Builders of 1/5-scale model cars and hobby robots need a sealed digital position servo of very high torque. It must replace the large servo in mounts they already own. Our brand sells online, where returns come from stripped teeth, water inside, leads pulled loose in unpacking, and units that do not fit. The servo runs from a three-cell battery, outdoors in mud and puddles. Steering arms are about 27 mm long. Full torque is needed for seconds at a time, and working torque intermittently. Colours are dark grey with our magenta.

Existing mounts have four M4 screws on 75 × 17 mm, with the output axis 18 mm from one row and 57 mm from the other. Their opening is 66 × 31 mm, with a relief for the lead at the output end. Existing horns are 8 mm with 18 teeth, held by an M3 screw. The receiver takes a three-pin 2.54 mm servo plug and sends pulses of 500 to 2,500 µs.

| Need | Target or limit |
|---|---|
| Volume | 30,000 a year |
| Stall torque at 12 V | 16.2 N·m |
| Load held on a 100 mm arm | 15 kg |
| Working torque, intermittent | 5 N·m |
| Speed at 12 V | 285°/s |
| Travel | 270° |
| Supply | 9 to 12.6 V |
| Draw at stall, 12 V | 96 W |
| Sealing | IP67 |
| Play at the output | 1° at most |
| Depth below mounting face | 35 mm at most |
| Height above it, with shaft | 28 mm at most |
| Mass | 200 g at most |
| Pull on the lead | 20 N, joints unharmed |
| Cost to make | 30 dollars, to sell at 80 |

**Design reasoning**

**What 16.2 N·m means in a 31 mm opening**

The opening fixes the case at 65 × 30 mm. With 1.55 mm walls, 26.9 mm is left inside. Screws and dowels must stand beside the gears, so no wheel can be much over 22 mm across. At an 11 mm radius, 16.2 N·m is about 1.5 kN on one tooth. A 27 mm steering arm pulls the shaft sideways with 16.2 / 0.027 = 600 N. These two forces size the last gears, the bearings and whatever holds them.

**Motor and ratio**

A brushless motor would run cooler, but it needs a costlier driver and rotor sensing. At 30 dollars I take a brushed three-pole motor, 24.4 mm across and 24 mm long: 17,000 rpm and 60 mN·m at a cold stall. For 285°/s, or 47.5 rpm, the ratio is about 358:1. If greased teeth and plain bores pass 0.77, stall gives 0.060 × 357.75 × 0.77 = 16.5 N·m.

Three meshes would need 7.1:1 each. With a 22 mm wheel, the last pinion would be 3.1 mm across its pitch circle, too thin to carry 1.5 kN and hold a pin. Four meshes of 9:72, 16:72, 12:53 and 16:36 give 357.75:1 with wheels of 21.9 to 22.6 mm.

**Folding four meshes over the motor**

The motor stands upright at the rear and the gears lie above it. A motor on its side would need a crown or bevel gear in the first mesh, which costs more and must be set in depth. The compound gears share two pins, 13.3 mm apart, so wheels pass over each other with 0.35 mm between them. The third wheel passes over the output gear and clears its 8.8 mm collar by 0.2 mm, which sets the last centres at 15.8 mm.

The far pin stands almost over the motor shaft. The motor pinion therefore runs in a pocket under the pin's turret, and the second wheel has a cup for a hub that covers the turret.

All gears are 16MnCr5, hobbed and case-hardened. In the three compound gears the wheel is a separate piece, pressed on its pinion's turned-down teeth, because a hob could not cut the pinion so close to a larger wheel. Ground steps centre the two loaded wheels.

**Holding the output shaft**

The shaft and output gear are one piece. An 8 × 16 × 4 bearing sits above. A 9 × 17 × 4 bearing sits inside the gear's hub and rides on a fixed post, so the two stand 15.65 mm apart without adding height. The last mesh pushes with 1.65 kN: 1.3 kN on the lower bearing and 0.4 kN on the upper. Both are full-complement, with static ratings of 1,300 and 1,190 N.

The post belongs to the gear deck. A 27 mm steering arm can raise the lower bearing's load to 1.6 kN. Taken as a cantilever from the deck's lowest floor, the post then sees 1,600 × 4.35 / 65 = 107 MPa. A moulded plastic deck would creep at that. Die-cast A380 yields near 160 MPa, and its gear seats can be milled true.

**A case in three materials**

An all-milled aluminium case would be stiff and cool, but the price does not allow it. The two covers are moulded in PA6-GF30, dark grey as the brief asks. Only the middle ring is aluminium 6063, where the motor's heat must leave: extruded, sawn, machined at its ends and anodised magenta. Its cradle holds the motor in heat-conducting silicone.

The gear cover locates the tops of both pins and the shaft. As moulded, I estimate that the distance from dowel to far pin could wander by 0.12 mm, against 0.02 mm of pin play. So its bearing seat, two bush pockets and two dowel seats are moulded 0.2 mm a side small and cut in one set-up. The rear dowel seat is a slot, which lets the nylon swell. Brass bushes spread the pins' load on the plastic.

**Keeping water out**

Moulded frames of 1 mm nitrile cord lie in three joints, squeezed to 0.75 mm. A ring seals the shaft, six small ones lie under the outside screw heads, and a rubber grommet grips the lead. The shaft's journal is 7.99 mm and its spline 7.8 mm, so a thin sleeve can carry the shaft ring past the teeth during assembly.

**Sensing and stopping**

A potentiometer under the deck sits on the output axis, centred by its neck in the hollow post. Its slit tongue, 2.08 mm thick, springs into a 2 mm slot in the gear and follows without play. The track covers 300° for 270° of travel. A stop pin at 8 mm radius would meet 2 kN, so the limits are electronic only.

**Board and wires**

One board lies flat beside the motor, with the controller, the H-bridge, a current shunt, a thermistor and a 10 A fuse. The lead and motor wires are soldered in plated holes. The potentiometer's wires have a loop of slack and a small plug. No wire crosses a moving joint.

**Assembly and service**

The deck takes its bush, pins, dowels and potentiometer, then drops onto the middle case. The motor slides up from below, is screwed to the deck and bedded. The gears go on from above, with the output gear pushed on the centred potentiometer in plain view. The cover closes on its dowels with two M2 screws. The servo is then turned over for the seal, board, grommet and bottom cover, and four 2.5 × 35 mm screws clamp the stack. With those four out, the board can be reached while the gears stay shut in.

**Check against the brief**

- **Stall torque:** missed, cold or warm. A cold motor gives 16.5 N·m on 107 W; held to 96 W it gives 16.5 × √(96 / 107) = 15.6 N·m, and warm, at 8 A, about 0.060 × 8 / 8.9 × 357.75 × 0.77 = 14.9 N·m. A stronger motor of this size must be found, one that gives 16,200 / (357.75 × 0.77) = 59 mN·m warm on 96 W; the bridge chops the supply, so speed adds nothing to the draw at stall.
- **15 kg at 100 mm:** to be tested hot; it needs 14.7 N·m, and 8 A gives 14.9, for seconds only.
- **Draw:** 96 W at 8 A, but missed for the first moments, at 8.9 × 12 = 107 W. The controller must cap it at 96 W, and the torque at the 17.3 N·m that the gears' widths allow for.
- **Working torque:** holding 5 N·m, with friction left out, takes 14 mN·m at the motor, about 2.1 A and 6 W of heat. Duty to be tested.
- **Speed:** 17,000 / 357.75 × 6 = 285°/s unloaded, with nothing to spare for drag in the gears, so missed; the stronger motor must also turn faster than 17,000 rpm, to be tested in the servo.
- **Travel:** 270° lies within the sensor's 300°; this and the answer to pulses of 500 to 2,500 µs are to be tested with the controller's program.
- **Supply:** 9 to 12.6 V, to be tested, since the board's circuit is only outlined. On a full battery a cold motor gives 16.5 × 12.6 / 12 = 17.3 N·m, which adds 7% to the stall loads below.
- **IP67, lead pull:** to be tested.
- **Play:** estimated at 0.7°, to be tested.
- **Size:** 31 mm below the mounting face, of 35, and 27.1 mm above it, of 28, met. Screw holes on 75 × 17 mm, 18 and 57 mm from the output axis, a 65 × 30 mm body for the 66 × 31 mm opening, and a three-pin 2.54 mm plug: met.
- **Horn fit:** spline of 7.8 mm with 18 grooves, and an M3 thread 7 mm deep; to be tested on existing horns, since no standard gives their flanks.
- **Mass:** about 190 g, which leaves 10 g for a stronger motor and bearings, the lead's wires and the board's components; to be weighed.
- **Volume:** 30,000 a year suits moulds, a casting die and hobbing; met.
- **Cost:** not costed; the parts have to be quoted against the 30 dollars before release. The brushed motor, moulded covers, extruded ring and plain gear pins serve it.

These weak spots stay open:

- **Tooth flanks:** at full stall a last mesh 5.8 mm wide would see 190 × √(1,655 / (5.8 × 1.5)) = 2,620 MPa, past the 2,400 MPa that hardened flanks bear statically. A third mesh of 4.4 mm would see about the same. The case has no room for larger gears, but it has some height to spare, so the last mesh is 5.8 × 1.07 × (2,620 / 2,400)² = 7.4 mm wide and the third 5.6 mm. Both then see about 2,320 MPa, and 2,400 at 17.3 N·m, with nothing left over. At 5 N·m they are near 1,290 MPa, under the endurance limit of 1,500. These sums take the load as evenly spread, so the teeth are to be tested at full stall.
- **Bearings:** stall on a 27 mm arm can put 1.6 kN on the lower bearing and 1.3 kN on the upper, both over their ratings. Wider or double-row ones, rated for at least 1.7 and 1.4 kN to cover 17.3 N·m, must be found and their seats redrawn.
- **Far pin:** it is only 2 mm thick and stands free for 9.35 mm between turret and bush, so its bending at full stall is to be worked out, and then tested. The middle pin, with 17 mm between its bushes, is to be tested with it.
- **Plug:** it bears 3 A continuously, and stall current only for seconds. If the program fails, the 10 A fuse lets 8.9 A start a fire; a slower, smaller fuse has to be worked out.
- **Controller program:** it is still to be written. It must fold the current back to 2 A after 3 s of stall, and lower it further above 70 °C.
- **No brake:** the servo holds its position only while powered. Unpowered or at 2 A, it can drop a raised load on someone. A bridge without power cannot be relied on to short the motor, so instructions must be written that have the load propped before anyone reaches under.

The stronger motor and bearings, the board's components with the smaller fuse, and the controller's program are not in the model that follows. Its release waits for the open points above and all three steps:

1. Choose the motor and the bearings.
2. Test the gears and both pins at full stall.
3. Finish the board and test it, stalled and with 15 kg raised.

design.py (build123d, millimetres) builds the pieces and their assembly, and ends with product, the parts list, where each made piece names the folder of its shop programs. Its other words: bodies: what moves as one, the first standing still; joins: how the copies of a body hold; joints: a tree, each at 0 in the pose drawn; couples: gears, screws, belts and cables; cables: drawn only; order: each copy with the way it comes from, and how far; show: about six seconds of the product at work; in_place: wound, tied or threaded where it sits; yearly: how many are made in a year; spec: the ratings, loads, sizes and flows of such a product; drives: what moves each axis; tools: tool points with their payload. Part 1 of 2:

FILE: design.py
"""Sealed 150 kg cm digital servo: a brushed motor turns the splined output through four spur meshes, 357.75:1, over 270 degrees."""
import math
from collections import namedtuple

from build123d import *


# Case
LENGTH, WIDTH, HEIGHT, CORNER = 65, 30, 50.8, 2
BASE_Z, LOW_SEAM, HIGH_SEAM, COVER_Z = 0.4, 10.3, 29.2, 30.2
WALL, ROOF_WALL = 1.55, 1.6
DRAFT = 0.7
SEAL_CORD, SEAL_INSET, SEAL_LIP, REBATE = 1, 1, 0.4, 0.75  # a moulded frame between lip and spigot at each joint
SPIGOT_INSET, SPIGOT_WALL, SPIGOT_HEIGHT = WALL + 0.1, 0.85, 1  # 0.1 of play in the wall that it centres
SCREW_HOLE, SCREW_PILOT, PILLAR_R = 2.8, 2.2, 2.8
SCREW_INSET = WALL + SCREW_HOLE / 2
CASE_SCREW, CASE_SCREW_LENGTH, CASE_HEAD, CASE_HEAD_HEIGHT, HEAD_RELIEF = 2.5, 35, 4.9, 2.3, 5.6
SCREW_PLACES = [(sx * (LENGTH / 2 - SCREW_INSET), sy * (WIDTH / 2 - SCREW_INSET)) for sx in (-1, 1) for sy in (-1, 1)]
SCREW_RING_CORD, SCREW_RING_DEPTH, SCREW_RING_WIDTH = 0.5, 0.4, 0.6
FLOOR = 1.5
FOOT_TAPER = 4  # of the bottom cover, below the screw seats
CHAMFER, EDGE_BREAK, INNER_BLEND = 0.3, 0.1, 0.6

# Gear cover
EAR_SPAN, EAR_Z, EAR_THICK = 82, 31, 3.2
MOUNT_X, MOUNT_Y, MOUNT_HOLE, MOUNT_SLOT, MOUNT_BLEND = 75, 17, 5.4, 2.4, 0.6  # hole pattern of 1/5-scale servos
GUSSET_WIDTH, GUSSET_HEIGHT, GUSSET_END = 2, 2, 39.3
SHOULDER = [(-LENGTH / 2, 43.1), (10.5, 49.1), (22.5, 49.1), (LENGTH / 2, 45.2)]
ROOF_WIDTH, ROOF_BACK, ROOF_FRONT, ROOF_KNEE, ROOF_CORNER = 27, -24.7, 30.8, 22.3, 1.6
ROOF_LEAN, NOSE_SLOPE = 16, 23
SHOULDER_BLEND, ROOF_BLEND, KNEE_BLEND = 0.5, 0.4, 2
BOSS_D, BOSS_TOP, BOSS_CONE = 17.4, 51.5, 30
PIP_AT, PIP_D, PIP_HEIGHT = (2, 4), 5.8, 0.6
LABEL_X, LABEL_LENGTH, LABEL_WIDTH, LABEL_CORNER, LABEL_THICK = -13.5, 15.6, 20, 1, 0.1
DIMPLE_D, DIMPLE_PIP, DIMPLE_DEPTH = 3.6, 2, 0.3  # a ring under the label
TOP_SCREW_PLACES = [(-2.4, -11.5), (10.2, 11.5)]
TOP_SCREW, TOP_SCREW_LENGTH, TOP_HEAD, TOP_HEAD_HEIGHT, TOP_BOSS_D = 2, 20, 4.2, 2, 6.2
TOP_HOLE, TOP_BOSS_Z, POST_D, POST_TOP, POST_GAP = 2.3, 47, 3.8, 34, 0.05
SOCKET = 2

# Gear train
Gear = namedtuple("Gear", "module teeth shift pressure thinning")
CENTRES_1, CENTRES_2, CENTRES_4 = 12.15, 13.3, 15.8  # the second and third meshes share their centres
PINION_THINNING = 0.01  # the wheel gives the rest of the backlash


def involute(angle):
    return math.tan(angle) - angle


def mesh(module, teeth, centres, shift, pressure, backlash):
    """A pinion with this profile shift, and the wheel whose own shift brings the pair to these centres."""
    angle = math.radians(pressure)
    working = math.acos(module * sum(teeth) / 2 * math.cos(angle) / centres)
    shifts = (involute(working) - involute(angle)) * sum(teeth) / 2 / math.tan(angle)
    return Gear(module, teeth[0], shift, pressure, PINION_THINNING), Gear(module, teeth[1], round(shifts - shift, 3), pressure, round(backlash - PINION_THINNING, 3))


def tip_d(gear):
    return gear.module * (gear.teeth + 2 + 2 * gear.shift)


def root_d(gear):
    return tip_d(gear) - 4.5 * gear.module


MOTOR_PINION, WHEEL_1 = mesh(0.3, (9, 72), CENTRES_1, shift=0.45, pressure=20, backlash=0.05)
PINION_1, WHEEL_2 = mesh(0.3, (16, 72), CENTRES_2, shift=0.7, pressure=20, backlash=0.05)
PINION_2, WHEEL_3 = mesh(0.4, (12, 53), CENTRES_2, shift=0.35, pressure=25, backlash=0.04)
PINION_3, OUTPUT_WHEEL = mesh(0.6, (16, 36), CENTRES_4, shift=0.5, pressure=25, backlash=0.03)
ROOT_ROUND = 0.2  # the rounded root takes this share of the module
STUB_1, STUB_2, STUB_3 = 5.2, 4.9, 9.8  # each pinion's teeth, turned down, key into its wheel
STUB_PRESS = 0.01  # a side
PILOT_2_D, PILOT_2, PILOT_3_D, PILOT_3 = 5.5, 0.9, 11, 1.2  # the two loaded wheels are centred on a ground step of their pinions
STUB_CLEAR = 0.08  # at roots and tips, so that the flanks alone key these two
STUB_1_BORE, STUB_1_BORE_LENGTH = 3.6, 1.6  # relief in the first pinion's bore, where its wheel squeezes the thin rim
GEAR_ROOM = 0.35
OUTPUT_X = 19.5
MIDDLE_X = OUTPUT_X - CENTRES_4
FAR_X, MOTOR_X = MIDDLE_X - CENTRES_2, MIDDLE_X - CENTRES_1

# Levels of the gears, pins and bushes
DECK_Z, WELL_FLOOR, BUSH_SEAT_Z, SLAB_TOP, RIM_TOP = 26.1, 27.6, 28.1, 29.3, 32.2
GREASE_FILM, END_FLOAT, WHEEL_GAP = 0.05, 0.25, 0.35  # under each gear, over each axis, and between wheels that pass over each other
WHEEL_1_FACE, WHEEL_2_FACE, WHEEL_3_FACE, OUTPUT_FACE = 1.4, 1.8, 5.6, 7.4  # the last two keep their flanks within 2400 MPa at 17.3 N m
DISH_D, DISH = 12.7, 0.5  # the first wheel's rim hangs round the boss of its bush
MIDDLE_BUSH_D, FAR_BUSH_D, BUSH_LENGTH = 11, 7, 4.1  # their knurls bite into the cover and are drawn smooth
DECK_BUSH_D, DECK_BUSH_LENGTH, BUSH_FLANGE_D, BUSH_FLANGE, BUSH_BOSS_D = 9, 2.25, 10, 0.3, 12
GEAR_1_Z = BUSH_SEAT_Z + BUSH_FLANGE + GREASE_FILM
WHEEL_1_Z, STUB_1_LENGTH = GEAR_1_Z - DISH, WHEEL_1_FACE - DISH
WHEEL_2_Z = WHEEL_1_Z + WHEEL_1_FACE + WHEEL_GAP
PINION_3_Z = WHEEL_2_Z + WHEEL_2_FACE + WHEEL_GAP
WHEEL_3_Z = PINION_3_Z + OUTPUT_FACE + WHEEL_GAP
GEAR_TOP = WHEEL_3_Z + WHEEL_3_FACE
BUSH_Z = GEAR_TOP + END_FLOAT
CUP_D, CUP_BORE, CUP_ROOF = 11.5, 9, 2.8
CUP_HEIGHT = WHEEL_3_Z - WHEEL_GAP - WHEEL_2_Z
CUP_DEPTH = CUP_HEIGHT - CUP_ROOF
TURRET_D, TURRET_TOP, PINION_POCKET, POCKET_TOP = 7, WHEEL_2_Z + CUP_DEPTH - WHEEL_GAP, 4.5, 29.9
MOTOR_PINION_Z, MOTOR_PINION_LENGTH, PINION_2_Z = 27.5, 2.1, TURRET_TOP + GREASE_FILM
PINION_1_LENGTH, PINION_2_LENGTH, PINION_3_LENGTH = PINION_3_Z - GREASE_FILM - GEAR_1_Z, GEAR_TOP - PINION_2_Z, GEAR_TOP - PINION_3_Z
STUB_2_LENGTH, STUB_3_LENGTH = WHEEL_2_Z + CUP_HEIGHT - PILOT_2 - PINION_2_Z, WHEEL_3_FACE - PILOT_3
MIDDLE_PIN, MIDDLE_PIN_Z, MIDDLE_PIN_LENGTH = 3.5, 26.2, 21.8
FAR_PIN, FAR_PIN_Z, FAR_PIN_LENGTH = 2, 31.4, 18  # m6 in the turret's H7 hole, and shut in by the cover
RUNNING, PIN_PRESS, PLASTIC_PRESS, BEARING_FIT = 0.03, 0.03, 0.04, 0.01
GEAR_PLAY, PUSH_FIT = 0.02, 0.02  # of a ground bore on the middle pin; of a pilot or a pin's top in its seat
SEAT_Z, SEAT_WALL, RIB = 45.6, 1.6, 1.6

# Gear deck, and the dowels that locate the cover on it
DECK_WALL, CORNER_NOTCH, WELL_D, MOTOR_PILOT_TOP = 1.2, PILLAR_R + 0.1, 22.5, 27.8
CAST_STOCK, CAST_DRAFT, CAST_BLEND = 0.3, 3, 0.8
M2_TAP_DRILL, POST_THREAD, POST_HOLE_DEPTH, MOTOR_SCREW_HOLE, MOTOR_SCREW_RECESS = 1.6, 5.6, 6.8, 2.2, 4.4
DOWEL, DOWEL_Z, DOWEL_LENGTH, DOWEL_PRESS, DOWEL_VENT = 2.5, 27.2, 12, 0.02, 2
DOWEL_PLACES = [((MIDDLE_X + OUTPUT_X) / 2, -11.2), (-28.2, 0)]
DOWEL_BOSS_D, DOWEL_SLOT, DOWEL_GAP = 4.2, 2.9, 0.2  # in the cover; the slot at the back lets it swell and shrink
DOWEL_SEAT, DOWEL_MOUTH, DOWEL_END = DOWEL + PUSH_FIT, RIM_TOP + DOWEL_GAP, DOWEL_Z + DOWEL_LENGTH + DOWEL_GAP

# Output shaft
SPLINE_D, SPLINE_TEETH, SPLINE_ANGLE, SPLINE_DEPTH = 7.8, 18, 60, 0.5  # takes the 8 mm, 18-tooth horns of this family of 1/5-scale servos; no standard publishes their flanks
SHAFT_TOP, TIP_D, TIP_HEIGHT = 58.1, 6.4, 1
SPLINE_END, SPLINE_RUNOUT_R = 52.7, 3  # the grooves run out above the seal
JOURNAL_TOP, JOURNAL_LEAD = 51.1, 0.4  # the journal is thicker than the spline, so a fitting sleeve can lead the seal over the teeth
HORN_THREAD, HORN_TAP_DRILL, HORN_THREAD_DEPTH, HORN_HOLE_DEPTH = 3, 2.5, 7, 9
UPPER_BORE, UPPER_D, UPPER_WIDTH, UPPER_SPLIT = 8, 16, 4, 10.1  # bearing 618/8; at stall it takes 0.4 kN of the last mesh and 0.9 kN of a 27 mm arm
LOWER_BORE, LOWER_D, LOWER_WIDTH, LOWER_SPLIT = 9, 17, 4, 11.1  # bearing 618/9; at stall it takes 1.3 kN of the last mesh
HUB_D, HUB = 19.4, 1.9  # under the teeth, so that the two bearings stand far apart
OUTPUT_Z = PINION_3_Z - HUB
SHAFT_D, COLLAR_D, COLLAR_TOP, COLLAR_BLEND = UPPER_BORE - BEARING_FIT, 8.8, SEAT_Z - END_FLOAT, 0.4
RECESS_D, RECESS_DEPTH, RELIEF_D, RELIEF = 15.4, LOWER_WIDTH + 0.4, 14, 0.1  # each shoulder touches one ring of its bearing
SHAFT_RING_CORD, SHAFT_RING_BORE, SHAFT_RING_ROOM, SHAFT_HOLE = 1, 9.6, 1.2, 8.2
TRAVEL = 270  # the controller's limit; there is no hard stop, and the potentiometer is endless

# The cover's seats for the upper bearing and the two bushes, each a diameter, its axis and its floor
COVER_SEATS = [(UPPER_D - PLASTIC_PRESS, OUTPUT_X, SEAT_Z + UPPER_WIDTH),
               (MIDDLE_BUSH_D - PLASTIC_PRESS, MIDDLE_X, BUSH_Z + BUSH_LENGTH), (FAR_BUSH_D - PLASTIC_PRESS, FAR_X, BUSH_Z + BUSH_LENGTH)]
SEAT_STOCK = 0.2  # a side; these seats and those of the dowels are moulded small

# Motor and potentiometer
MOTOR_D, MOTOR_LENGTH, MOTOR_BOSS_D, MOTOR_BOSS, MOTOR_TAIL = 24.4, 24, 6.2, 1.1, 0.6
MOTOR_SHAFT, MOTOR_SHAFT_END, KNURL_RISE = 2, 1.2, 0.05
MOTOR_HOLES, SMALL_SCREW, SMALL_SCREW_LENGTH = 17, 2, 4
MOTOR_SCREW_PLACES = [(MOTOR_X, way * MOTOR_HOLES / 2) for way in (-1, 1)]
TAB_Y, TAB_Z, TAB_OUT, TAB_WIDTH = 4.5, 6.2, 13.2, 1.6
CRADLE_BORE, CRADLE_WALL, CRADLE_MOUTH, CHANNEL_MOUTH = MOTOR_D + 0.5, 1.3, 17, 1.6
POT_D, POT_HEIGHT, POT_EAR, POT_EAR_WIDTH, POT_HOLES, POT_SHAFT = 13, 5.4, 1, 4.6, 18.4, 3.5
POT_BORE, POT_NECK = 5, 4  # its neck centres it in the post that carries the output gear
POT_SCREW_PLACES = [(OUTPUT_X, way * POT_HOLES / 2) for way in (-1, 1)]
TONGUE, TONGUE_LENGTH, SLOT_WIDTH, SLOT_LENGTH, SLOT_DEPTH = 2.08, 1.9, 2, 5.6, 2.2
TONGUE_SLIT, TONGUE_SLIT_DEPTH = 0.5, 4.6  # the tongue is thicker than its slot, and its halves spring in
POT_TAB_X, POT_TAB = -4.5, 1.5
POT_Z = DECK_Z - POT_HEIGHT

# Board, grommet and lead
BOARD_THICK, BOARD_BACK, BOARD_INSET, BOARD_NOTCH = 1, 0.5, 2.65, 1.8
BOARD_REST_X, BOARD_TOP = 2.5, LOW_SEAM + BOARD_THICK
LOW_STEP, HIGH_STEP = BOARD_TOP + 0.15, DECK_Z - 0.2
GROMMET_WIDTH, GROMMET_HEIGHT, GROMMET_OUT, GROMMET_BLEND = 6, 3.7, 4, 0.3
GROMMET_FLANGE, GROMMET_LAP, GROMMET_SQUEEZE = 1.2, 1.2, 0.35  # the notch is so much lower, and narrower at the seam
NOTCH_LEAN = 3.5  # the mould's halves shut on each other along the notch's sides, behind the grommet
LEAD_D, LEAD_STRAIGHT = 1.4, 10
LEAD_GRIP, LEAD_WEB = 0.1, 0.5  # the grommet grips the ribbon's wires and webs, seals them and takes their pull
LEAD_Z = LOW_SEAM - GROMMET_HEIGHT / 2
INNER_END = LENGTH / 2 - SPIGOT_INSET - SPIGOT_WALL
LEAD_LENGTH, LEAD_ROW_Y, LEAD_BEND, HANK_X, HANK_LAPS, PLUG_X = 300, 21, 7, 8, 2, -37  # it lies in a hank behind the case
LEAD_HOLE_X, LEAD_DIP, MOTOR_HOLE_X = 19.4, 4, 10.3  # the wires are soldered in plated holes, and the lead dips to leave slack
MOTOR_WIRE, POT_WIRE, POT_LOOP_X, POT_LOOP_BEND = 1.3, 0.6, 9, 3
PLUG_LENGTH, PLUG_WIDTH, PLUG_THICK, PLUG_PITCH = 14, 7.9, 2.6, 2.54  # three-pin servo plug
SENSOR_AT, SENSOR_PITCH, SENSOR_MATED = (24, 7.9), 1, 6.3  # the potentiometer's JST SH socket and plug
SENSOR_SOCKET, SENSOR_NOSE, SENSOR_KEY = (5, 2.9, 4.25), (4, 1.9, 3.3), 0.5

UP = (Align.CENTER, Align.CENTER, Align.MIN)
DOWN = (Align.CENTER, Align.CENTER, Align.MAX)


def level(z):
    return Plane.XY.offset(z)


def outline(inset=0, notch=0):
    """The case in plan, set in by inset; notch cuts it back round the four screws."""
    with BuildSketch() as plan:
        RectangleRounded(LENGTH - 2 * inset, WIDTH - 2 * inset, max(CORNER - inset, SCREW_HOLE / 2))
        if notch:
            with Locations(*SCREW_PLACES):
                Circle(notch, mode=Mode.SUBTRACT)
    return plan.sketch


def discs(d, places, z):
    """Circles of one diameter at the level z."""
    with BuildSketch(level(z)) as sketch:
        with Locations(*places):
            Circle(d / 2)
    return sketch.sketch


def ring(outside, inside, x, z):
    """A flat ring about an axis of the train, at the level z."""
    with BuildSketch(level(z)) as sketch:
        with Locations((x, 0)):
            Circle(outside / 2)
            Circle(inside / 2, mode=Mode.SUBTRACT)
    return sketch.sketch


def side_view(points):
    """A closed outline in x and z."""
    with BuildSketch(Plane.XZ) as sketch:
        with BuildLine():
            Polyline(*points, close=True)
        make_face()
    return sketch.sketch


def polar(radius, angle):
    return radius * math.cos(angle), radius * math.sin(angle)


def half_tooth(gear, radius):
    """Half the angle that an involute tooth takes at this radius."""
    pressure, pitch_d = math.radians(gear.pressure), gear.module * gear.teeth
    roll = math.acos(min(pitch_d / 2 * math.cos(pressure) / radius, 1))
    thickness = gear.module * (math.pi / 2 + 2 * gear.shift * math.tan(pressure)) - gear.thinning
    return thickness / pitch_d + involute(pressure) - involute(roll)


def teeth_outline(gear, across=None, grow=0, clear=0):
    """A spur gear with a tooth on +x; across tops the teeth, grow adds to every face, and clear to roots and tips."""
    root, tip = root_d(gear) / 2 + clear, (across or tip_d(gear)) / 2 + clear
    start = root + ROOT_ROUND * gear.module
    radii = [start + (tip - start) * k / 4 for k in range(5)]
    flank = [(r + grow, half_tooth(gear, r) + grow / r) for r in radii]
    (foot_r, foot), (tip_r, land) = flank[0], flank[-1]
    pitch = 2 * math.pi / gear.teeth
    with BuildSketch() as sketch:
        with BuildLine():
            for at in (k * pitch for k in range(gear.teeth)):
                Spline(*[polar(r, at - a) for r, a in flank])
                ThreePointArc(polar(tip_r, at - land), polar(tip_r, at), polar(tip_r, at + land))
                Spline(*[polar(r, at + a) for r, a in reversed(flank)])
                ThreePointArc(polar(foot_r, at + foot), polar(root + grow, at + pitch / 2), polar(foot_r, at + pitch - foot))
        make_face()
    return sketch.sketch


def under_shoulder(drop=0):
    """What lies under the sloping shoulder, seen from the side."""
    (x0, z0), (x1, z1), (x2, z2), (x3, z3) = SHOULDER
    back, front = (x0 - 1, z0 - (z1 - z0) / (x1 - x0)), (x3 + 1, z3 + (z3 - z2) / (x3 - x2))
    view = side_view([(back[0], 0), (front[0], 0), *[(x, z - drop) for x, z in (front, (x2, z2), (x1, z1), back)]])
    return view.face().fillet_2d(KNEE_BLEND, view.vertices().group_by(Axis.Z)[-1])


def top_edges(part):
    """The rim of the faces that look up, without the knees between them."""
    edges = [edge for face in part.faces() if face.normal_at().Z > 0.9 for edge in face.edges()]
    return [edge for edge in edges if edges.count(edge) == 1]


def roof(inset=0):
    """The raised roof with its leaning back and sloping nose; with an inset, the room under it."""
    foot, top = EAR_Z + EAR_THICK, HEIGHT - inset
    with BuildPart() as part:
        for z in (foot, top):
            side = (HEIGHT - z) * math.tan(math.radians(DRAFT)) - inset
            back, front = ROOF_BACK - (HEIGHT - z) * math.tan(math.radians(ROOF_LEAN)) + inset, ROOF_FRONT + side
            with BuildSketch(level(z)):
                with Locations(((back + front) / 2, 0)):
                    RectangleRounded(front - back, ROOF_WIDTH + 2 * side, ROOF_CORNER - inset / 2)
        loft(ruled=True)
        split(bisect_by=Plane((ROOF_KNEE, 0, HEIGHT)).rotated((0, NOSE_SLOPE, 0)).offset(-inset), keep=Keep.BOTTOM)
        fillet(top_edges(part), ROOF_BLEND)
    return part.part


def gear_room():
    """The hollow of the gear cover, less the bosses that hang in it."""
    rebate_z, pillar_top = COVER_Z + REBATE, HEIGHT
    with BuildPart() as room:
        extrude(level(COVER_Z) * outline(WALL), HEIGHT - COVER_Z, taper=DRAFT)
        extrude(under_shoulder(ROOF_WALL), WIDTH, both=True, mode=Mode.INTERSECT)
        fillet(top_edges(room), INNER_BLEND)
        add(roof(ROOF_WALL))
        # The end wall is relieved for the output gear
        extrude(discs(tip_d(OUTPUT_WHEEL) + 2 * GEAR_ROOM, [(OUTPUT_X, 0)], WHEEL_3_Z + END_FLOAT), COVER_Z - WHEEL_3_Z - END_FLOAT, taper=-DRAFT)
        # Corner pillars for the case screws
        extrude(discs(2 * PILLAR_R, SCREW_PLACES, rebate_z), pillar_top - rebate_z, taper=-DRAFT, mode=Mode.SUBTRACT)
        # Seats of the upper bearing and the two bushes, tied by a rib
        for d, x in ((UPPER_D, OUTPUT_X), (MIDDLE_BUSH_D, MIDDLE_X), (FAR_BUSH_D, FAR_X)):
            extrude(discs(d + 2 * SEAT_WALL, [(x, 0)], SEAT_Z), HEIGHT - SEAT_Z, taper=-2 * DRAFT, mode=Mode.SUBTRACT)
        with BuildSketch(level(SEAT_Z)):
            with Locations(((FAR_X + OUTPUT_X) / 2, 0)):
                Rectangle(OUTPUT_X - FAR_X, RIB)
            with Locations((MIDDLE_X, 0), (FAR_X, 0), (OUTPUT_X, 0)):
                Rectangle(RIB, WIDTH)
        extrude(amount=HEIGHT - SEAT_Z, mode=Mode.SUBTRACT)
        # Under each top screw a boss, and a half pillar that bears on the deck's post
        extrude(discs(TOP_BOSS_D, TOP_SCREW_PLACES, TOP_BOSS_Z), HEIGHT - TOP_BOSS_Z, taper=-DRAFT, mode=Mode.SUBTRACT)
        with BuildSketch(level(POST_TOP)):
            with Locations(*[(x, y + math.copysign(POST_D / 2, y)) for x, y in TOP_SCREW_PLACES]):
                Rectangle(TOP_HOLE + 2, POST_D)
        extrude(amount=TOP_BOSS_Z - POST_TOP, taper=-DRAFT, mode=Mode.SUBTRACT)
        # Dowel bosses, each run out to its wall
        for place, outward in zip(DOWEL_PLACES, (270, 180)):
            with BuildSketch(level(DOWEL_MOUTH)):
                with Locations(Location(place, outward)):
                    Circle(DOWEL_BOSS_D / 2)
                    Rectangle(DOWEL_BOSS_D, DOWEL_BOSS_D, align=(Align.MIN, Align.CENTER))
            extrude(amount=HEIGHT - RIM_TOP, taper=-DRAFT, mode=Mode.SUBTRACT)
    return room.part


def dowel_seats(stock=0):
    """The cover's hole and slot, push fits on the dowels, at their mouths."""
    with BuildSketch(level(DOWEL_MOUTH)) as sketch:
        with Locations(DOWEL_PLACES[0]):
            Circle(DOWEL_SEAT / 2 - stock)
        with Locations(DOWEL_PLACES[1]):
            SlotOverall(DOWEL_SLOT - 2 * stock, DOWEL_SEAT - 2 * stock)
    return sketch.sketch


def cover_moulding():
    """The gear cover as it leaves the mould, with stock in the five seats that meet the deck's pins and shaft."""
    with BuildPart() as cover:
        # Body with its shoulder, roof, skirt and ears
        extrude(level(EAR_Z) * outline(), HEIGHT - EAR_Z, taper=DRAFT)
        extrude(under_shoulder(), WIDTH, both=True, mode=Mode.INTERSECT)
        fillet(top_edges(cover), SHOULDER_BLEND)
        add(roof())
        fillet(cover.edges(Select.NEW), ROOF_BLEND)
        extrude(level(COVER_Z) * outline(), EAR_Z - COVER_Z)
        with BuildSketch(level(EAR_Z)):
            RectangleRounded(EAR_SPAN, WIDTH, CORNER)
        extrude(amount=EAR_THICK, taper=DRAFT)
        ear_top = EAR_Z + EAR_THICK
        for way in (-1, 1):
            root = way * (LENGTH / 2 - WALL / 2)
            extrude(side_view([(root, ear_top), (way * GUSSET_END, ear_top), (root, ear_top + GUSSET_HEIGHT)]), GUSSET_WIDTH / 2, both=True)
        # Mounting holes, open to the ends
        with BuildSketch(level(EAR_Z)) as holes:
            with GridLocations(MOUNT_X, MOUNT_Y, 2, 2):
                Circle(MOUNT_HOLE / 2)
            with GridLocations(EAR_SPAN, MOUNT_Y, 2, 2):
                Rectangle(MOUNT_HOLE, MOUNT_SLOT)
            fillet([v for v in holes.vertices() if MOUNT_X / 2 < abs(v.X) < EAR_SPAN / 2 and abs(abs(v.Y) - MOUNT_Y / 2) > MOUNT_SLOT / 4], MOUNT_BLEND)
        extrude(amount=EAR_THICK, taper=-DRAFT, mode=Mode.SUBTRACT)
        # Shaft boss, pip and screw bosses on the roof
        cone_foot = HEIGHT - (ROOF_FRONT - ROOF_KNEE) * math.tan(math.radians(NOSE_SLOPE)) - ROOF_BLEND / 2
        with Locations((OUTPUT_X, 0, cone_foot)):
            Cone(BOSS_D / 2 + (BOSS_TOP - cone_foot) * math.tan(math.radians(BOSS_CONE)), BOSS_D / 2, BOSS_TOP - cone_foot, align=UP)
        extrude(discs(PIP_D, [PIP_AT], HEIGHT), PIP_HEIGHT, taper=DRAFT)
        extrude(discs(TOP_BOSS_D, TOP_SCREW_PLACES, HEIGHT), SHOULDER[0][1] - HEIGHT, taper=-DRAFT)
        # Label field, and the dimple that the label hides
        with BuildSketch(level(HEIGHT)):
            with Locations((LABEL_X, 0)):
                RectangleRounded(LABEL_LENGTH + 0.2, LABEL_WIDTH + 0.2, LABEL_CORNER + 0.1)
        extrude(amount=-LABEL_THICK, mode=Mode.SUBTRACT)
        extrude(ring(DIMPLE_D, DIMPLE_PIP, FAR_X, HEIGHT), -DIMPLE_DEPTH, mode=Mode.SUBTRACT)
        # Hollow and seal rebate
        add(gear_room(), mode=Mode.SUBTRACT)
        extrude(level(COVER_Z) * outline(SEAL_LIP), REBATE, mode=Mode.SUBTRACT)
        # Cored seats of the bearing and the bushes, with their lead-ins
        for d, x, floor in COVER_SEATS:
            extrude(discs(d - 2 * SEAT_STOCK, [(x, 0)], SEAT_Z), floor - SEAT_Z, taper=DRAFT, mode=Mode.SUBTRACT)
            extrude(discs(d + 2 * CHAMFER, [(x, 0)], SEAT_Z), 2 * CHAMFER + SEAT_STOCK, taper=45, mode=Mode.SUBTRACT)
        # The bearing's relief, the shaft ring's room with its lead-in, and the shaft hole
        ring_z = SEAT_Z + UPPER_WIDTH
        extrude(discs(RELIEF_D, [(OUTPUT_X, 0)], ring_z), RELIEF, mode=Mode.SUBTRACT)
        extrude(discs(SHAFT_RING_BORE, [(OUTPUT_X, 0)], ring_z), SHAFT_RING_ROOM, mode=Mode.SUBTRACT)
        extrude(discs(SHAFT_RING_BORE + CHAMFER, [(OUTPUT_X, 0)], ring_z + RELIEF), CHAMFER, taper=30, mode=Mode.SUBTRACT)
        extrude(discs(SHAFT_HOLE, [(OUTPUT_X, 0)], ring_z), BOSS_TOP - ring_z, mode=Mode.SUBTRACT)
        # Cored seats of the dowels; the front boss is cored on up to the roof
        extrude(dowel_seats(SEAT_STOCK), DOWEL_END - DOWEL_MOUTH, mode=Mode.SUBTRACT)
        chamfer(cover.edges(Select.LAST).group_by(Axis.Z)[0], 2 * EDGE_BREAK + SEAT_STOCK)
        extrude(discs(DOWEL_SEAT - 2 * SEAT_STOCK, DOWEL_PLACES[:1], DOWEL_END), HEIGHT - 2 * ROOF_WALL - DOWEL_END, taper=2 * DRAFT, mode=Mode.SUBTRACT)
        # Pilots of the case screws
        for places, (_, top) in ((SCREW_PLACES[:2], SHOULDER[0]), (SCREW_PLACES[2:], SHOULDER[-1])):
            extrude(discs(SCREW_PILOT, places, COVER_Z), top - 1 - COVER_Z, taper=DRAFT, mode=Mode.SUBTRACT)
        extrude(discs(SCREW_HOLE, SCREW_PLACES, COVER_Z + REBATE), CHAMFER * 2, taper=35, mode=Mode.SUBTRACT)
        # Top screws: counterbore, ring's room and hole
        seat = HEIGHT - TOP_HEAD_HEIGHT
        extrude(discs(TOP_HEAD + 0.3, TOP_SCREW_PLACES, seat), TOP_HEAD_HEIGHT, taper=-DRAFT, mode=Mode.SUBTRACT)
        extrude(discs(TOP_SCREW + 2 * SCREW_RING_WIDTH, TOP_SCREW_PLACES, seat), -SCREW_RING_DEPTH, mode=Mode.SUBTRACT)
        extrude(discs(TOP_HOLE, TOP_SCREW_PLACES, seat), POST_TOP - seat, taper=-DRAFT, mode=Mode.SUBTRACT)
    return cover.part


def make_gear_cover():
    """Its five seats are cut in one set-up, so that they stand at the deck's centres whatever the moulding shrinks."""
    with BuildPart() as cover:
        add(cover_moulding())
        for d, x, floor in COVER_SEATS:
            extrude(discs(d, [(x, 0)], SEAT_Z), floor - SEAT_Z, mode=Mode.SUBTRACT)
        extrude(dowel_seats(), DOWEL_END - DOWEL_MOUTH, mode=Mode.SUBTRACT)
    return cover.part


def cast_boss(d, places, top, foot=SLAB_TOP):
    """Bosses that are d across at the top, and grow by the draft toward their foot."""
    with BuildPart() as boss:
        with Locations(*[(x, y, foot) for x, y in places]):
            Cone(d / 2 + (top - foot) * math.tan(math.radians(CAST_DRAFT)), d / 2, top - foot, align=UP)
    return boss.part


def deck_casting():
    """The gear deck as it leaves the die, with stock on the faces that are machined."""
    stock, lead_in = CAST_STOCK, CHAMFER + CAST_STOCK
    under, flange_top, floor, post_top = DECK_Z - stock, COVER_Z + stock, WELL_FLOOR + stock, OUTPUT_Z + LOWER_WIDTH
    with BuildPart() as deck:
        # Flange, the slab that enters the middle case, and the rim that enters the cover
        extrude(level(HIGH_SEAM) * outline(), flange_top - HIGH_SEAM)
        extrude(level(HIGH_SEAM) * outline(SPIGOT_INSET, CORNER_NOTCH), under - HIGH_SEAM, taper=CAST_DRAFT)
        extrude(level(flange_top) * outline(SPIGOT_INSET - stock, CORNER_NOTCH - stock), RIM_TOP - flange_top, taper=CAST_DRAFT)
        ends = deck.edges().group_by(Axis.Z)
        chamfer(ends[0] + ends[-1], lead_in)
        # Tray for the gears; the rim dips under the output gear
        extrude(level(RIM_TOP) * outline(SPIGOT_INSET + DECK_WALL, CORNER_NOTCH + DECK_WALL), SLAB_TOP - RIM_TOP, taper=CAST_DRAFT, mode=Mode.SUBTRACT)
        dip = PINION_3_Z - WHEEL_GAP
        extrude(side_view([(OUTPUT_X, RIM_TOP), (OUTPUT_X + RIM_TOP - dip, dip), (LENGTH / 2, dip), (LENGTH / 2, RIM_TOP)]), WIDTH, both=True, mode=Mode.SUBTRACT)
        # Post for the lower bearing and turret for the far pin, blended into the floor
        add(cast_boss(LOWER_BORE + 2 * stock, [(OUTPUT_X, 0)], post_top))
        chamfer(deck.edges().group_by(Axis.Z)[-1], lead_in)
        add(cast_boss(TURRET_D, [(FAR_X, 0)], TURRET_TOP + stock))
        fillet(deck.edges().filter_by_position(Axis.Z, SLAB_TOP - 0.01, SLAB_TOP + 0.01), CAST_BLEND)
        # Posts for the top screws and bosses for the dowels
        add(cast_boss(POST_D, TOP_SCREW_PLACES, POST_TOP + stock))
        add(cast_boss(DOWEL_BOSS_D, DOWEL_PLACES, RIM_TOP))
        # Well for the first wheel, between post and turret, with the boss of its bush
        with BuildSketch(level(SLAB_TOP)):
            with Locations((MIDDLE_X, 0)):
                Circle(WELL_D / 2 - stock)
            for d, x in ((LOWER_BORE + 2 * stock, OUTPUT_X), (TURRET_D + 0.2, FAR_X)):  # the draft widens the tall turret's foot
                with Locations((x, 0)):
                    Circle(d / 2 + stock + CAST_BLEND, mode=Mode.SUBTRACT)
        extrude(amount=floor - SLAB_TOP, taper=CAST_DRAFT, mode=Mode.SUBTRACT)
        add(cast_boss(BUSH_BOSS_D + 2 * stock, [(MIDDLE_X, 0)], BUSH_SEAT_Z + stock, floor))
        # Cored leads of the three large holes
        for d, x, top in ((POT_BORE - 2 * stock, OUTPUT_X, post_top), (DECK_BUSH_D - 2 * stock, MIDDLE_X, BUSH_SEAT_Z + stock), (PINION_POCKET - 5 * stock, MOTOR_X, POCKET_TOP - stock)):
            extrude(discs(d, [(x, 0)], under), top - under, taper=CAST_DRAFT, mode=Mode.SUBTRACT)
    return deck.part


def make_gear_deck():
    """Carries the motor, potentiometer, gear pins and lower bearing on machined seats; only the painted edge of its flange shows."""
    post_top = POST_TOP - POST_GAP  # a shade short, so that the cover's lip closes first
    with BuildPart() as deck:
        add(deck_casting())
        # Underside: its face, the motor's pilot, the pinion's pocket, and the screw holes
        split(bisect_by=level(DECK_Z))
        extrude(discs(MOTOR_BOSS_D + PUSH_FIT, [(MOTOR_X, 0)], DECK_Z), MOTOR_PILOT_TOP - DECK_Z, mode=Mode.SUBTRACT)
        extrude(discs(PINION_POCKET, [(MOTOR_X, 0)], DECK_Z), POCKET_TOP - DECK_Z, mode=Mode.SUBTRACT)
        for d, places in ((SCREW_HOLE, SCREW_PLACES), (MOTOR_SCREW_HOLE, MOTOR_SCREW_PLACES), (SMALL_SCREW, POT_SCREW_PLACES), (POT_BORE, [(OUTPUT_X, 0)]),
                          (DECK_BUSH_D, [(MIDDLE_X, 0)]), (M2_TAP_DRILL, [(FAR_X, 0)]), (DOWEL_VENT, DOWEL_PLACES)):
            extrude(discs(d, places, DECK_Z), TURRET_TOP - DECK_Z, mode=Mode.SUBTRACT)
        # Seal face and rim
        with BuildSketch(level(COVER_Z)):
            Rectangle(LENGTH, WIDTH)
            add(outline(SPIGOT_INSET, CORNER_NOTCH), mode=Mode.SUBTRACT)
        extrude(amount=HEIGHT - COVER_Z, mode=Mode.SUBTRACT)
        # Tops of the turret and the posts
        split(bisect_by=level(TURRET_TOP), keep=Keep.BOTTOM)
        extrude(discs(POST_D + 1, TOP_SCREW_PLACES, post_top), 1, mode=Mode.SUBTRACT)
        # Well, which opens the pinion's pocket; seat and shoulder of the lower bearing
        extrude(ring(WELL_D, BUSH_BOSS_D, MIDDLE_X, WELL_FLOOR), TURRET_TOP - WELL_FLOOR, mode=Mode.SUBTRACT)
        extrude(discs(BUSH_BOSS_D, [(MIDDLE_X, 0)], BUSH_SEAT_Z), 1, mode=Mode.SUBTRACT)
        extrude(ring(LOWER_D, LOWER_BORE - BEARING_FIT, OUTPUT_X, OUTPUT_Z), LOWER_WIDTH, mode=Mode.SUBTRACT)
        # Pin seats, each with a step to stop on
        extrude(discs(FAR_PIN, [(FAR_X, 0)], FAR_PIN_Z), TURRET_TOP - FAR_PIN_Z, mode=Mode.SUBTRACT)
        extrude(discs(DOWEL - DOWEL_PRESS, DOWEL_PLACES, DOWEL_Z), RIM_TOP - DOWEL_Z, mode=Mode.SUBTRACT)
        # Threads of the top screws, and recesses for the motor screws
        extrude(discs(M2_TAP_DRILL, TOP_SCREW_PLACES, post_top), -POST_HOLE_DEPTH, mode=Mode.SUBTRACT)
        extrude(discs(TOP_SCREW, TOP_SCREW_PLACES, post_top), -POST_THREAD, mode=Mode.SUBTRACT)
        extrude(discs(MOTOR_SCREW_RECESS, MOTOR_SCREW_PLACES, WELL_FLOOR), RIM_TOP - WELL_FLOOR, mode=Mode.SUBTRACT)
        # Lead-ins
        for d, x in ((MOTOR_BOSS_D, MOTOR_X), (POT_BORE, OUTPUT_X)):
            extrude(discs(d + 2 * CHAMFER, [(x, 0)], DECK_Z), CHAMFER + EDGE_BREAK, taper=45, mode=Mode.SUBTRACT)
        for d, places, z in ((DECK_BUSH_D, [(MIDDLE_X, 0)], BUSH_SEAT_Z), (FAR_PIN, [(FAR_X, 0)], TURRET_TOP), (DOWEL, DOWEL_PLACES, RIM_TOP)):
            extrude(discs(d + 2 * EDGE_BREAK, places, z), -2 * EDGE_BREAK, taper=45, mode=Mode.SUBTRACT)
    return deck.part


def middle_case_section():
    """The extrusion: a sleeve with a motor cradle and four open screw channels."""
    with BuildSketch() as inside:
        with Locations((MOTOR_X, 0)):
            Circle(CRADLE_BORE / 2 + CRADLE_WALL)
            Circle(CRADLE_BORE / 2, mode=Mode.SUBTRACT)
            Rectangle(MOTOR_D, CRADLE_MOUTH, align=(Align.MAX, Align.CENTER), mode=Mode.SUBTRACT)
        for x, y in SCREW_PLACES:
            with Locations((x, y)):
                Circle(PILLAR_R - 0.1)
                Rectangle(2 * PILLAR_R, CHANNEL_MOUTH, math.degrees(math.atan2(-y / abs(y), -x / abs(x))), (Align.MIN, Align.CENTER), mode=Mode.SUBTRACT)
                Circle(SCREW_HOLE / 2, mode=Mode.SUBTRACT)
    with BuildSketch() as section:
        add(outline())
        add(outline(WALL), mode=Mode.SUBTRACT)
        add(inside.sketch)
        fillet([v for v in section.vertices() if abs(abs(v.Y) - (WIDTH / 2 - WALL)) < 0.01 and abs(v.X - MOTOR_X) < MOTOR_D / 2], 0.6)
        fillet([v for v in section.vertices() if abs(abs(v.Y) - CRADLE_MOUTH / 2) < 0.01], 0.4)
    return section.sketch


def make_middle_case():
    with BuildPart() as case:
        extrude(level(LOW_SEAM) * middle_case_section(), HIGH_SEAM - LOW_SEAM)
        # At each end a seal rebate, and the cradle and channels cut back for a spigot
        for seam, step, way in ((LOW_SEAM, LOW_STEP, 1), (HIGH_SEAM, HIGH_STEP, -1)):
            extrude(level(seam) * outline(SEAL_LIP), way * REBATE, mode=Mode.SUBTRACT)
            extrude(level(seam) * outline(WALL), step - seam, mode=Mode.SUBTRACT)
    return case.part


def grommet_notch():
    """The notch in the bottom cover's end wall, run out past both of its faces."""
    with BuildPart() as notch:
        with BuildSketch(level(LOW_SEAM)) as mouth:
            with Locations((LENGTH / 2, 0)):
                Rectangle(2 * (LENGTH / 2 - INNER_END + GROMMET_FLANGE), GROMMET_WIDTH - GROMMET_SQUEEZE)
        extrude(amount=GROMMET_SQUEEZE - GROMMET_HEIGHT, taper=NOTCH_LEAN)
        extrude(mouth.sketch, SPIGOT_HEIGHT, taper=-NOTCH_LEAN)
    return notch.part


def make_bottom_cover():
    floor_top, inset = BASE_Z + FLOOR, SPIGOT_INSET + SPIGOT_WALL
    with BuildPart() as cover:
        # Tray with a spigot
        extrude(level(LOW_SEAM) * outline(), CASE_HEAD_HEIGHT - LOW_SEAM, taper=DRAFT)
        extrude(cover.faces().sort_by(Axis.Z)[0], CASE_HEAD_HEIGHT - BASE_Z, taper=FOOT_TAPER)
        extrude(level(LOW_SEAM) * outline(SPIGOT_INSET, PILLAR_R), SPIGOT_HEIGHT)
        chamfer(cover.edges().group_by(Axis.Z)[-1], CHAMFER)
        extrude(level(LOW_SEAM) * outline(inset), SPIGOT_HEIGHT, mode=Mode.SUBTRACT)
        extrude(level(LOW_SEAM) * outline(inset, PILLAR_R + 0.1), floor_top - LOW_SEAM, taper=DRAFT, mode=Mode.SUBTRACT)
        fillet(cover.edges().filter_by_position(Axis.Z, floor_top - 0.01, floor_top + 0.01), INNER_BLEND)
        # Corner reliefs for the screw heads, with the floor stepped up over them
        with BuildSketch(level(floor_top)):
            with GridLocations(LENGTH - HEAD_RELIEF - 2 * FLOOR, WIDTH - HEAD_RELIEF - 2 * FLOOR, 2, 2):
                RectangleRounded(HEAD_RELIEF, HEAD_RELIEF, CORNER)
        extrude(amount=CASE_HEAD_HEIGHT + FLOOR - floor_top)
        with BuildSketch(level(CASE_HEAD_HEIGHT)):
            with GridLocations(LENGTH, WIDTH, 2, 2):
                RectangleRounded(2 * HEAD_RELIEF, 2 * HEAD_RELIEF, CORNER)
        extrude(amount=-CASE_HEAD_HEIGHT, taper=-5, mode=Mode.SUBTRACT)
        extrude(discs(SCREW_HOLE - 0.2, SCREW_PLACES, CASE_HEAD_HEIGHT), LOW_SEAM - CASE_HEAD_HEIGHT, taper=-DRAFT, mode=Mode.SUBTRACT)
        extrude(discs(CASE_SCREW + 2 * SCREW_RING_WIDTH, SCREW_PLACES, CASE_HEAD_HEIGHT), SCREW_RING_DEPTH, mode=Mode.SUBTRACT)
        # Room for the motor's rear bearing
        extrude(discs(MOTOR_BOSS_D + 1, [(MOTOR_X, 0)], floor_top), -MOTOR_TAIL, mode=Mode.SUBTRACT)
        # Two ribs under the board
        with BuildSketch(level(LOW_SEAM)):
            with Locations((BOARD_REST_X, 0)):
                with GridLocations(0, WIDTH - 2 * inset - 3, 1, 2):
                    Rectangle(1, 4)
        extrude(amount=floor_top - LOW_SEAM, taper=-DRAFT)
        # Notch for the grommet, and two ribs behind its flange
        add(grommet_notch(), mode=Mode.SUBTRACT)
        with BuildSketch(level(LEAD_Z)):
            with Locations((INNER_END - GROMMET_FLANGE - 1, 0)):
                with GridLocations(0, GROMMET_WIDTH + GROMMET_LAP, 1, 2):
                    Rectangle(2, GROMMET_LAP)
        extrude(amount=floor_top - LEAD_Z, taper=-DRAFT)
    return cover.part


def make_grommet():
    """Its origin lies where the lead passes the end of the case."""
    inner = INNER_END - LENGTH / 2
    with BuildPart() as grommet:
        with BuildSketch(Plane.YZ.offset(inner)):
            Rectangle(GROMMET_WIDTH, GROMMET_HEIGHT)
        extrude(amount=-inner)
        with BuildSketch(Plane.YZ):
            RectangleRounded(GROMMET_WIDTH, GROMMET_HEIGHT, GROMMET_BLEND)
        extrude(amount=GROMMET_OUT)
        fillet(grommet.edges().group_by(Axis.X)[-1], GROMMET_BLEND / 2)
        with BuildSketch(Plane.YZ.offset(inner)):
            with Locations((0, -GROMMET_LAP / 2)):
                Rectangle(GROMMET_WIDTH + 2 * GROMMET_LAP, GROMMET_HEIGHT + GROMMET_LAP)
        extrude(amount=-GROMMET_FLANGE)
        with BuildSketch(Plane.YZ):
            with GridLocations(LEAD_D, 0, 3, 1):
                Circle(LEAD_D / 2 - LEAD_GRIP)
            Rectangle(2 * LEAD_D, LEAD_WEB)
        extrude(amount=2 * GROMMET_OUT, both=True, mode=Mode.SUBTRACT)
    return grommet.part


def make_label():
    with BuildPart() as label:
        with BuildSketch():
            RectangleRounded(LABEL_LENGTH, LABEL_WIDTH, LABEL_CORNER)
        extrude(amount=LABEL_THICK)
    return label.part


def board_outline():
    front = LENGTH / 2 - BOARD_INSET
    with BuildSketch() as plan:
        with Locations((BOARD_BACK, 0)):
            Rectangle(front - BOARD_BACK, WIDTH - 2 * BOARD_INSET, align=(Align.MIN, Align.CENTER))
        with Locations((MOTOR_X, 0)):
            Circle(MOTOR_D / 2 + 0.4, mode=Mode.SUBTRACT)
        with Locations(*SCREW_PLACES):
            Circle(BOARD_NOTCH, mode=Mode.SUBTRACT)
        with Locations(*[(MOTOR_X, way * TAB_Y) for way in (-1, 1)]):
            RectangleRounded(2 * TAB_OUT + 0.8, TAB_WIDTH + 0.8, 0.6, mode=Mode.SUBTRACT)
    return plan.sketch


def make_control_board():
    with BuildPart() as board:
        extrude(board_outline(), BOARD_THICK)
    return board.part


def pinion(gear, length, bore, *steps):
    """A bored pinion; over each step (diameter, level, length) its teeth are cut down to take a wheel."""
    with BuildPart() as part:
        extrude(teeth_outline(gear), length)
        for d, z, step_length in steps:
            with BuildSketch(level(z)):
                Circle(tip_d(gear))
                Circle(d / 2, mode=Mode.SUBTRACT)
            extrude(amount=step_length, mode=Mode.SUBTRACT)
        Cylinder(bore / 2, length, align=UP, mode=Mode.SUBTRACT)
        chamfer(part.edges(Select.LAST).filter_by(GeomType.CIRCLE), EDGE_BREAK)
    return part.part


def make_motor_pinion():
    return pinion(MOTOR_PINION, MOTOR_PINION_LENGTH, MOTOR_SHAFT_END)


def make_pinion_1():
    """Its bore is relieved under the wheel, whose grip closes it there; it runs on the land under its working teeth."""
    with BuildPart() as part:
        add(pinion(PINION_1, PINION_1_LENGTH, MIDDLE_PIN + GEAR_PLAY, (STUB_1, 0, STUB_1_LENGTH)))
        Cylinder(STUB_1_BORE / 2, STUB_1_BORE_LENGTH, align=UP, mode=Mode.SUBTRACT)
    return part.part


def make_pinion_2():
    # Its bore is too small to grind, and is reamed before hardening
    return pinion(PINION_2, PINION_2_LENGTH, FAR_PIN + RUNNING, (PILOT_2_D, 0, STUB_2_LENGTH + PILOT_2), (STUB_2, 0, STUB_2_LENGTH))


def make_pinion_3():
    pilot_z = WHEEL_3_Z - PINION_3_Z
    return pinion(PINION_3, PINION_3_LENGTH, MIDDLE_PIN + GEAR_PLAY, (PILOT_3_D, pilot_z, WHEEL_3_FACE), (STUB_3, pilot_z + PILOT_3, STUB_3_LENGTH))


def make_wheel_1():
    with BuildPart() as wheel:
        extrude(teeth_outline(WHEEL_1), WHEEL_1_FACE)
        Cylinder(DISH_D / 2, DISH, align=UP, mode=Mode.SUBTRACT)
        extrude(teeth_outline(PINION_1, STUB_1, -STUB_PRESS), WHEEL_1_FACE, mode=Mode.SUBTRACT)
    return wheel.part


def make_wheel_2():
    """Its hub is a cup that covers the deck's turret and lifts the pinion to gear 3."""
    with BuildPart() as wheel:
        extrude(teeth_outline(WHEEL_2), WHEEL_2_FACE)
        Cylinder(CUP_D / 2, CUP_HEIGHT, align=UP)
        Cylinder(CUP_BORE / 2, CUP_DEPTH, align=UP, mode=Mode.SUBTRACT)
        extrude(teeth_outline(PINION_2, STUB_2, -STUB_PRESS, STUB_CLEAR), CUP_HEIGHT, mode=Mode.SUBTRACT)
        extrude(discs(PILOT_2_D - 2 * STUB_PRESS, [(0, 0)], CUP_HEIGHT), -PILOT_2, mode=Mode.SUBTRACT)
    return wheel.part


def make_wheel_3():
    with BuildPart() as wheel:
        extrude(teeth_outline(WHEEL_3), WHEEL_3_FACE)
        extrude(teeth_outline(PINION_3, STUB_3, -STUB_PRESS, STUB_CLEAR), WHEEL_3_FACE, mode=Mode.SUBTRACT)
        Cylinder(PILOT_3_D / 2 - STUB_PRESS, PILOT_3, align=UP, mode=Mode.SUBTRACT)
    return wheel.part


def spline_groove():
    """One V groove of the spline, with its run-out."""
    root, end = SPLINE_D / 2 - SPLINE_DEPTH, SPLINE_END - OUTPUT_Z
    half = math.tan(math.radians(SPLINE_ANGLE / 2))
    with BuildPart() as groove:
        with BuildSketch(level(end)) as section:
            Polygon((root, 0), (root + 1, -half), (root + 1, half), align=None)
        extrude(amount=SHAFT_TOP - SPLINE_END)
        revolve(section.sketch, Axis((root + SPLINE_RUNOUT_R, 0, end), (0, -1, 0)), 45)
    return groove.part

def make_output_gear():
    top, journal, groove = SHAFT_TOP - OUTPUT_Z, JOURNAL_TOP - OUTPUT_Z, spline_groove()
    with BuildPart() as gear:
        # Hub, teeth and collar
        Cylinder(HUB_D / 2, HUB, align=UP)
        extrude(level(HUB) * teeth_outline(OUTPUT_WHEEL), OUTPUT_FACE)
        extrude(discs(COLLAR_D, [(0, 0)], HUB + OUTPUT_FACE), COLLAR_TOP - PINION_3_Z - OUTPUT_FACE)
        fillet(gear.edges(Select.LAST).filter_by(GeomType.CIRCLE).sort_by(Axis.Z)[0], COLLAR_BLEND)
        # Journal with its lead-in, and the spline's blank
        Cylinder(SHAFT_D / 2, journal, align=UP)
        with Locations((0, 0, journal)):
            Cone(SHAFT_D / 2, SPLINE_D / 2, JOURNAL_LEAD, align=UP)
        Cylinder(SPLINE_D / 2, top - TIP_HEIGHT, align=UP)
        with Locations((0, 0, top - TIP_HEIGHT)):
            Cone(SPLINE_D / 2, TIP_D / 2, TIP_HEIGHT, align=UP)
        # Spline grooves
        with PolarLocations(0, SPLINE_TEETH):
            add(groove, mode=Mode.SUBTRACT)
        # Horn screw's thread
        extrude(discs(HORN_TAP_DRILL, [(0, 0)], top), -HORN_HOLE_DEPTH, mode=Mode.SUBTRACT)
        extrude(discs(HORN_THREAD, [(0, 0)], top), -HORN_THREAD_DEPTH, mode=Mode.SUBTRACT)
        # Underneath: bearing seat, relief for the inner ring, and the potentiometer's slot with its lead-in
        Cylinder((LOWER_D - BEARING_FIT) / 2, LOWER_WIDTH, align=UP, mode=Mode.SUBTRACT)
        chamfer(gear.edges(Select.LAST).filter_by(GeomType.CIRCLE).sort_by(Axis.Z)[0], CHAMFER)
        Cylinder(RECESS_D / 2, RECESS_DEPTH, align=UP, mode=Mode.SUBTRACT)
        with BuildSketch(level(RECESS_DEPTH)):
            SlotOverall(SLOT_LENGTH, SLOT_WIDTH)
        extrude(amount=SLOT_DEPTH, mode=Mode.SUBTRACT)
        chamfer(gear.edges(Select.LAST).group_by(Axis.Z)[0], CHAMFER)
    return gear.part


def bush(d, length, bore, flange_d=0):
    with BuildPart() as part:
        Cylinder(d / 2, length, align=UP)
        chamfer(part.edges().filter_by(GeomType.CIRCLE).sort_by(Axis.Z)[0], CHAMFER)
        if flange_d:
            extrude(discs(flange_d, [(0, 0)], length), -BUSH_FLANGE)
        Cylinder(bore / 2, length, align=UP, mode=Mode.SUBTRACT)
        chamfer(part.edges(Select.LAST).filter_by(GeomType.CIRCLE).sort_by(Axis.Z)[-1], EDGE_BREAK)
    return part.part


def make_deck_bush():
    return bush(DECK_BUSH_D + PIN_PRESS, DECK_BUSH_LENGTH, MIDDLE_PIN - PIN_PRESS, BUSH_FLANGE_D)


def make_middle_bush():
    return bush(MIDDLE_BUSH_D, BUSH_LENGTH, MIDDLE_PIN + PUSH_FIT)


def make_far_bush():
    return bush(FAR_BUSH_D, BUSH_LENGTH, FAR_PIN + PUSH_FIT)


def make_case_seal():
    """A round cord moulded to the shape of its groove, so that it lies there by itself while the case is closed."""
    corners = [(sx * (LENGTH / 2 - SEAL_INSET), sy * (WIDTH / 2 - SEAL_INSET)) for sx, sy in ((1, 1), (-1, 1), (-1, -1), (1, -1))]
    with BuildPart() as seal:
        with BuildLine() as path:
            FilletPolyline(*corners, radius=CORNER - SEAL_INSET, close=True)
        with BuildSketch(Plane(path.wire() @ 0, z_dir=path.wire() % 0)):
            Circle(SEAL_CORD / 2)
        sweep(path=path.wire())
    return seal.part


# Bought parts
def make_pin(d, length, lead_in):
    with BuildPart() as pin:
        Cylinder(d / 2, length, align=UP)
        chamfer(pin.edges().filter_by(GeomType.CIRCLE), lead_in)
    return pin.part


def make_bearing_ring(bore, outside, width):
    """The balls are drawn as one with the outer ring"""
    with BuildPart() as ring:
        Cylinder(outside / 2, width, align=UP)
        Cylinder(bore / 2, width, align=UP, mode=Mode.SUBTRACT)
    return ring.part


def make_o_ring(bore, cord):
    with BuildPart() as ring:
        Torus((bore + cord) / 2, cord / 2)
    return ring.part


def make_socket_screw(d, length, head_d, head_height):
    with BuildPart() as screw:
        Cylinder(head_d / 2, head_height, align=UP)
        fillet(screw.edges().sort_by(Axis.Z)[-1], CHAMFER)
        Cylinder(d / 2, length, align=DOWN)
        chamfer(screw.edges().sort_by(Axis.Z)[0], CHAMFER)
        with BuildSketch(level(head_height)):
            RegularPolygon(SOCKET / 2, 6, major_radius=False)
        extrude(amount=-0.65 * head_height, mode=Mode.SUBTRACT)
    return screw.part


def make_pan_screw(d, length, head_d, head_height):
    with BuildPart() as screw:
        Cylinder(head_d / 2, head_height, align=UP)
        fillet(screw.edges().sort_by(Axis.Z)[-1], head_height / 2)
        Cylinder(d / 2, length, align=DOWN)
        chamfer(screw.edges().sort_by(Axis.Z)[0], d / 8)
        with BuildSketch(level(head_height)):
            Rectangle(d, d / 4)
            Rectangle(d / 4, d)
        extrude(amount=-0.6 * head_height, mode=Mode.SUBTRACT)
    return screw.part


def make_motor_can():
    """The front face lies at z = 0; the two solder tabs stand out at the side."""
    with BuildPart() as can:
        Cylinder(MOTOR_D / 2, MOTOR_LENGTH, align=DOWN)
        fillet(can.edges().filter_by(GeomType.CIRCLE), 0.8)
        extrude(discs(MOTOR_BOSS_D, [(0, 0)], -MOTOR_LENGTH - MOTOR_TAIL), MOTOR_TAIL + MOTOR_LENGTH + MOTOR_BOSS)
        with Locations(*[(0, way * TAB_Y, TAB_Z - DECK_Z) for way in (-1, 1)]):
            Box(TAB_OUT, TAB_WIDTH, 0.5, align=(Align.MIN, Align.CENTER, Align.CENTER))
        extrude(discs(MOTOR_D - 8, [(0, 0)], -4), 8 - MOTOR_LENGTH, mode=Mode.SUBTRACT)
        extrude(discs(MOTOR_SHAFT + RUNNING, [(0, 0)], MOTOR_BOSS), -MOTOR_BOSS - MOTOR_LENGTH, mode=Mode.SUBTRACT)
        extrude(discs(SMALL_SCREW, [(0, way * MOTOR_HOLES / 2) for way in (-1, 1)], 0), -3, mode=Mode.SUBTRACT)
    return can.part


def make_motor_rotor():
    """The shaft's end is stepped down and has a straight knurl."""
    end = MOTOR_PINION_Z - DECK_Z
    with BuildPart() as rotor:
        extrude(discs(MOTOR_SHAFT, [(0, 0)], 0.1 - MOTOR_LENGTH), MOTOR_LENGTH - 0.1 + end)
        extrude(discs(MOTOR_SHAFT_END + KNURL_RISE, [(0, 0)], end), MOTOR_PINION_LENGTH)  # the knurl is drawn smooth
        extrude(discs(MOTOR_D - 8.6, [(0, 0)], -4.1), 8.2 - MOTOR_LENGTH)
    return rotor.part


def make_motor_bedding():
    """Heat-conducting silicone, injected between motor and cradle once the motor is screwed on."""
    with BuildPart() as bedding:
        with BuildSketch(level(LOW_STEP)):
            Circle(CRADLE_BORE / 2)
            Circle(MOTOR_D / 2, mode=Mode.SUBTRACT)
            Rectangle(MOTOR_D, CRADLE_MOUTH + 1, align=(Align.MAX, Align.CENTER), mode=Mode.SUBTRACT)
        extrude(amount=HIGH_STEP - LOW_STEP)
    return bedding.part


def make_pot_body():
    with BuildPart() as pot:
        Cylinder(POT_D / 2, POT_HEIGHT, align=UP)
        with BuildSketch(level(POT_HEIGHT)):
            SlotCenterToCenter(POT_HOLES, POT_EAR_WIDTH, 90)
            with GridLocations(0, POT_HOLES, 1, 2):
                Circle(SMALL_SCREW / 2 + 0.2, mode=Mode.SUBTRACT)
        extrude(amount=-POT_EAR)
        extrude(discs(POT_BORE - PUSH_FIT, [(0, 0)], POT_HEIGHT), POT_NECK)
        chamfer(pot.edges().sort_by(Axis.Z)[-1], CHAMFER)
        with Locations(*[(POT_TAB_X, k * PLUG_PITCH, 0) for k in (-1, 0, 1)]):
            Box(0.5, 1.2, POT_TAB, align=DOWN)
        extrude(discs(POT_SHAFT + RUNNING, [(0, 0)], POT_EAR), POT_HEIGHT + POT_NECK, mode=Mode.SUBTRACT)
        extrude(discs(POT_D - 3, [(0, 0)], POT_EAR), 1.6, mode=Mode.SUBTRACT)
    return pot.part


def make_pot_shaft():
    """Its slit tongue presses on both walls of the output gear's slot: it follows without play, and lets the gear float."""
    root = OUTPUT_Z + RECESS_DEPTH - END_FLOAT - POT_Z
    top = root + END_FLOAT + TONGUE_LENGTH
    with BuildPart() as shaft:
        extrude(discs(POT_SHAFT, [(0, 0)], POT_EAR + 0.05), top - POT_EAR - 0.05)
        extrude(discs(POT_D - 3.4, [(0, 0)], POT_EAR + 0.05), 1.5)
        with BuildSketch(level(root)):
            with GridLocations(0, POT_SHAFT + TONGUE, 1, 2):
                Rectangle(2 * POT_SHAFT, POT_SHAFT)
        extrude(amount=POT_SHAFT, mode=Mode.SUBTRACT)
        chamfer(shaft.edges().group_by(Axis.Z)[-1], CHAMFER)
        with BuildSketch(Plane.YZ):
            with Locations((0, top)):
                SlotOverall(2 * TONGUE_SLIT_DEPTH, TONGUE_SLIT, 90)
        extrude(amount=POT_SHAFT, both=True, mode=Mode.SUBTRACT)
    return shaft.part


def sensor_nose(play=0):
    """The keyed section that plug and socket share, at the socket's mouth."""
    length, width, _ = SENSOR_NOSE
    with BuildSketch(level(SENSOR_SOCKET[2])) as section:
        Rectangle(length + play, width + play)
        chamfer(section.vertices().group_by(Axis.Y)[0], SENSOR_KEY)
    return section.sketch


def make_sensor_socket():
    with BuildPart() as socket:
        Box(*SENSOR_SOCKET, align=UP)
        extrude(sensor_nose(-PUSH_FIT), -SENSOR_NOSE[2], mode=Mode.SUBTRACT)
    return socket.part


def make_sensor_plug():
    length, width, height = SENSOR_SOCKET
    with BuildPart() as plug:
        with Locations((0, 0, height)):
            Box(length, width, SENSOR_MATED - height, align=UP)
        extrude(sensor_nose(), -SENSOR_NOSE[2])
        chamfer(plug.edges().group_by(Axis.Z)[0], CHAMFER)
    return plug.part


def make_plug():
    with BuildPart() as plug:
        Box(PLUG_LENGTH, PLUG_WIDTH, PLUG_THICK, align=(Align.MIN, Align.CENTER, Align.MIN))
        chamfer(plug.edges().filter_by(Axis.X).group_by(Axis.Z)[-1], 0.6)
        with Locations(*[(PLUG_LENGTH, k * PLUG_PITCH, PLUG_THICK / 2) for k in (-1, 0, 1)]):
            Box(PLUG_LENGTH, 0.9, 0.9, mode=Mode.SUBTRACT)
    return plug.part
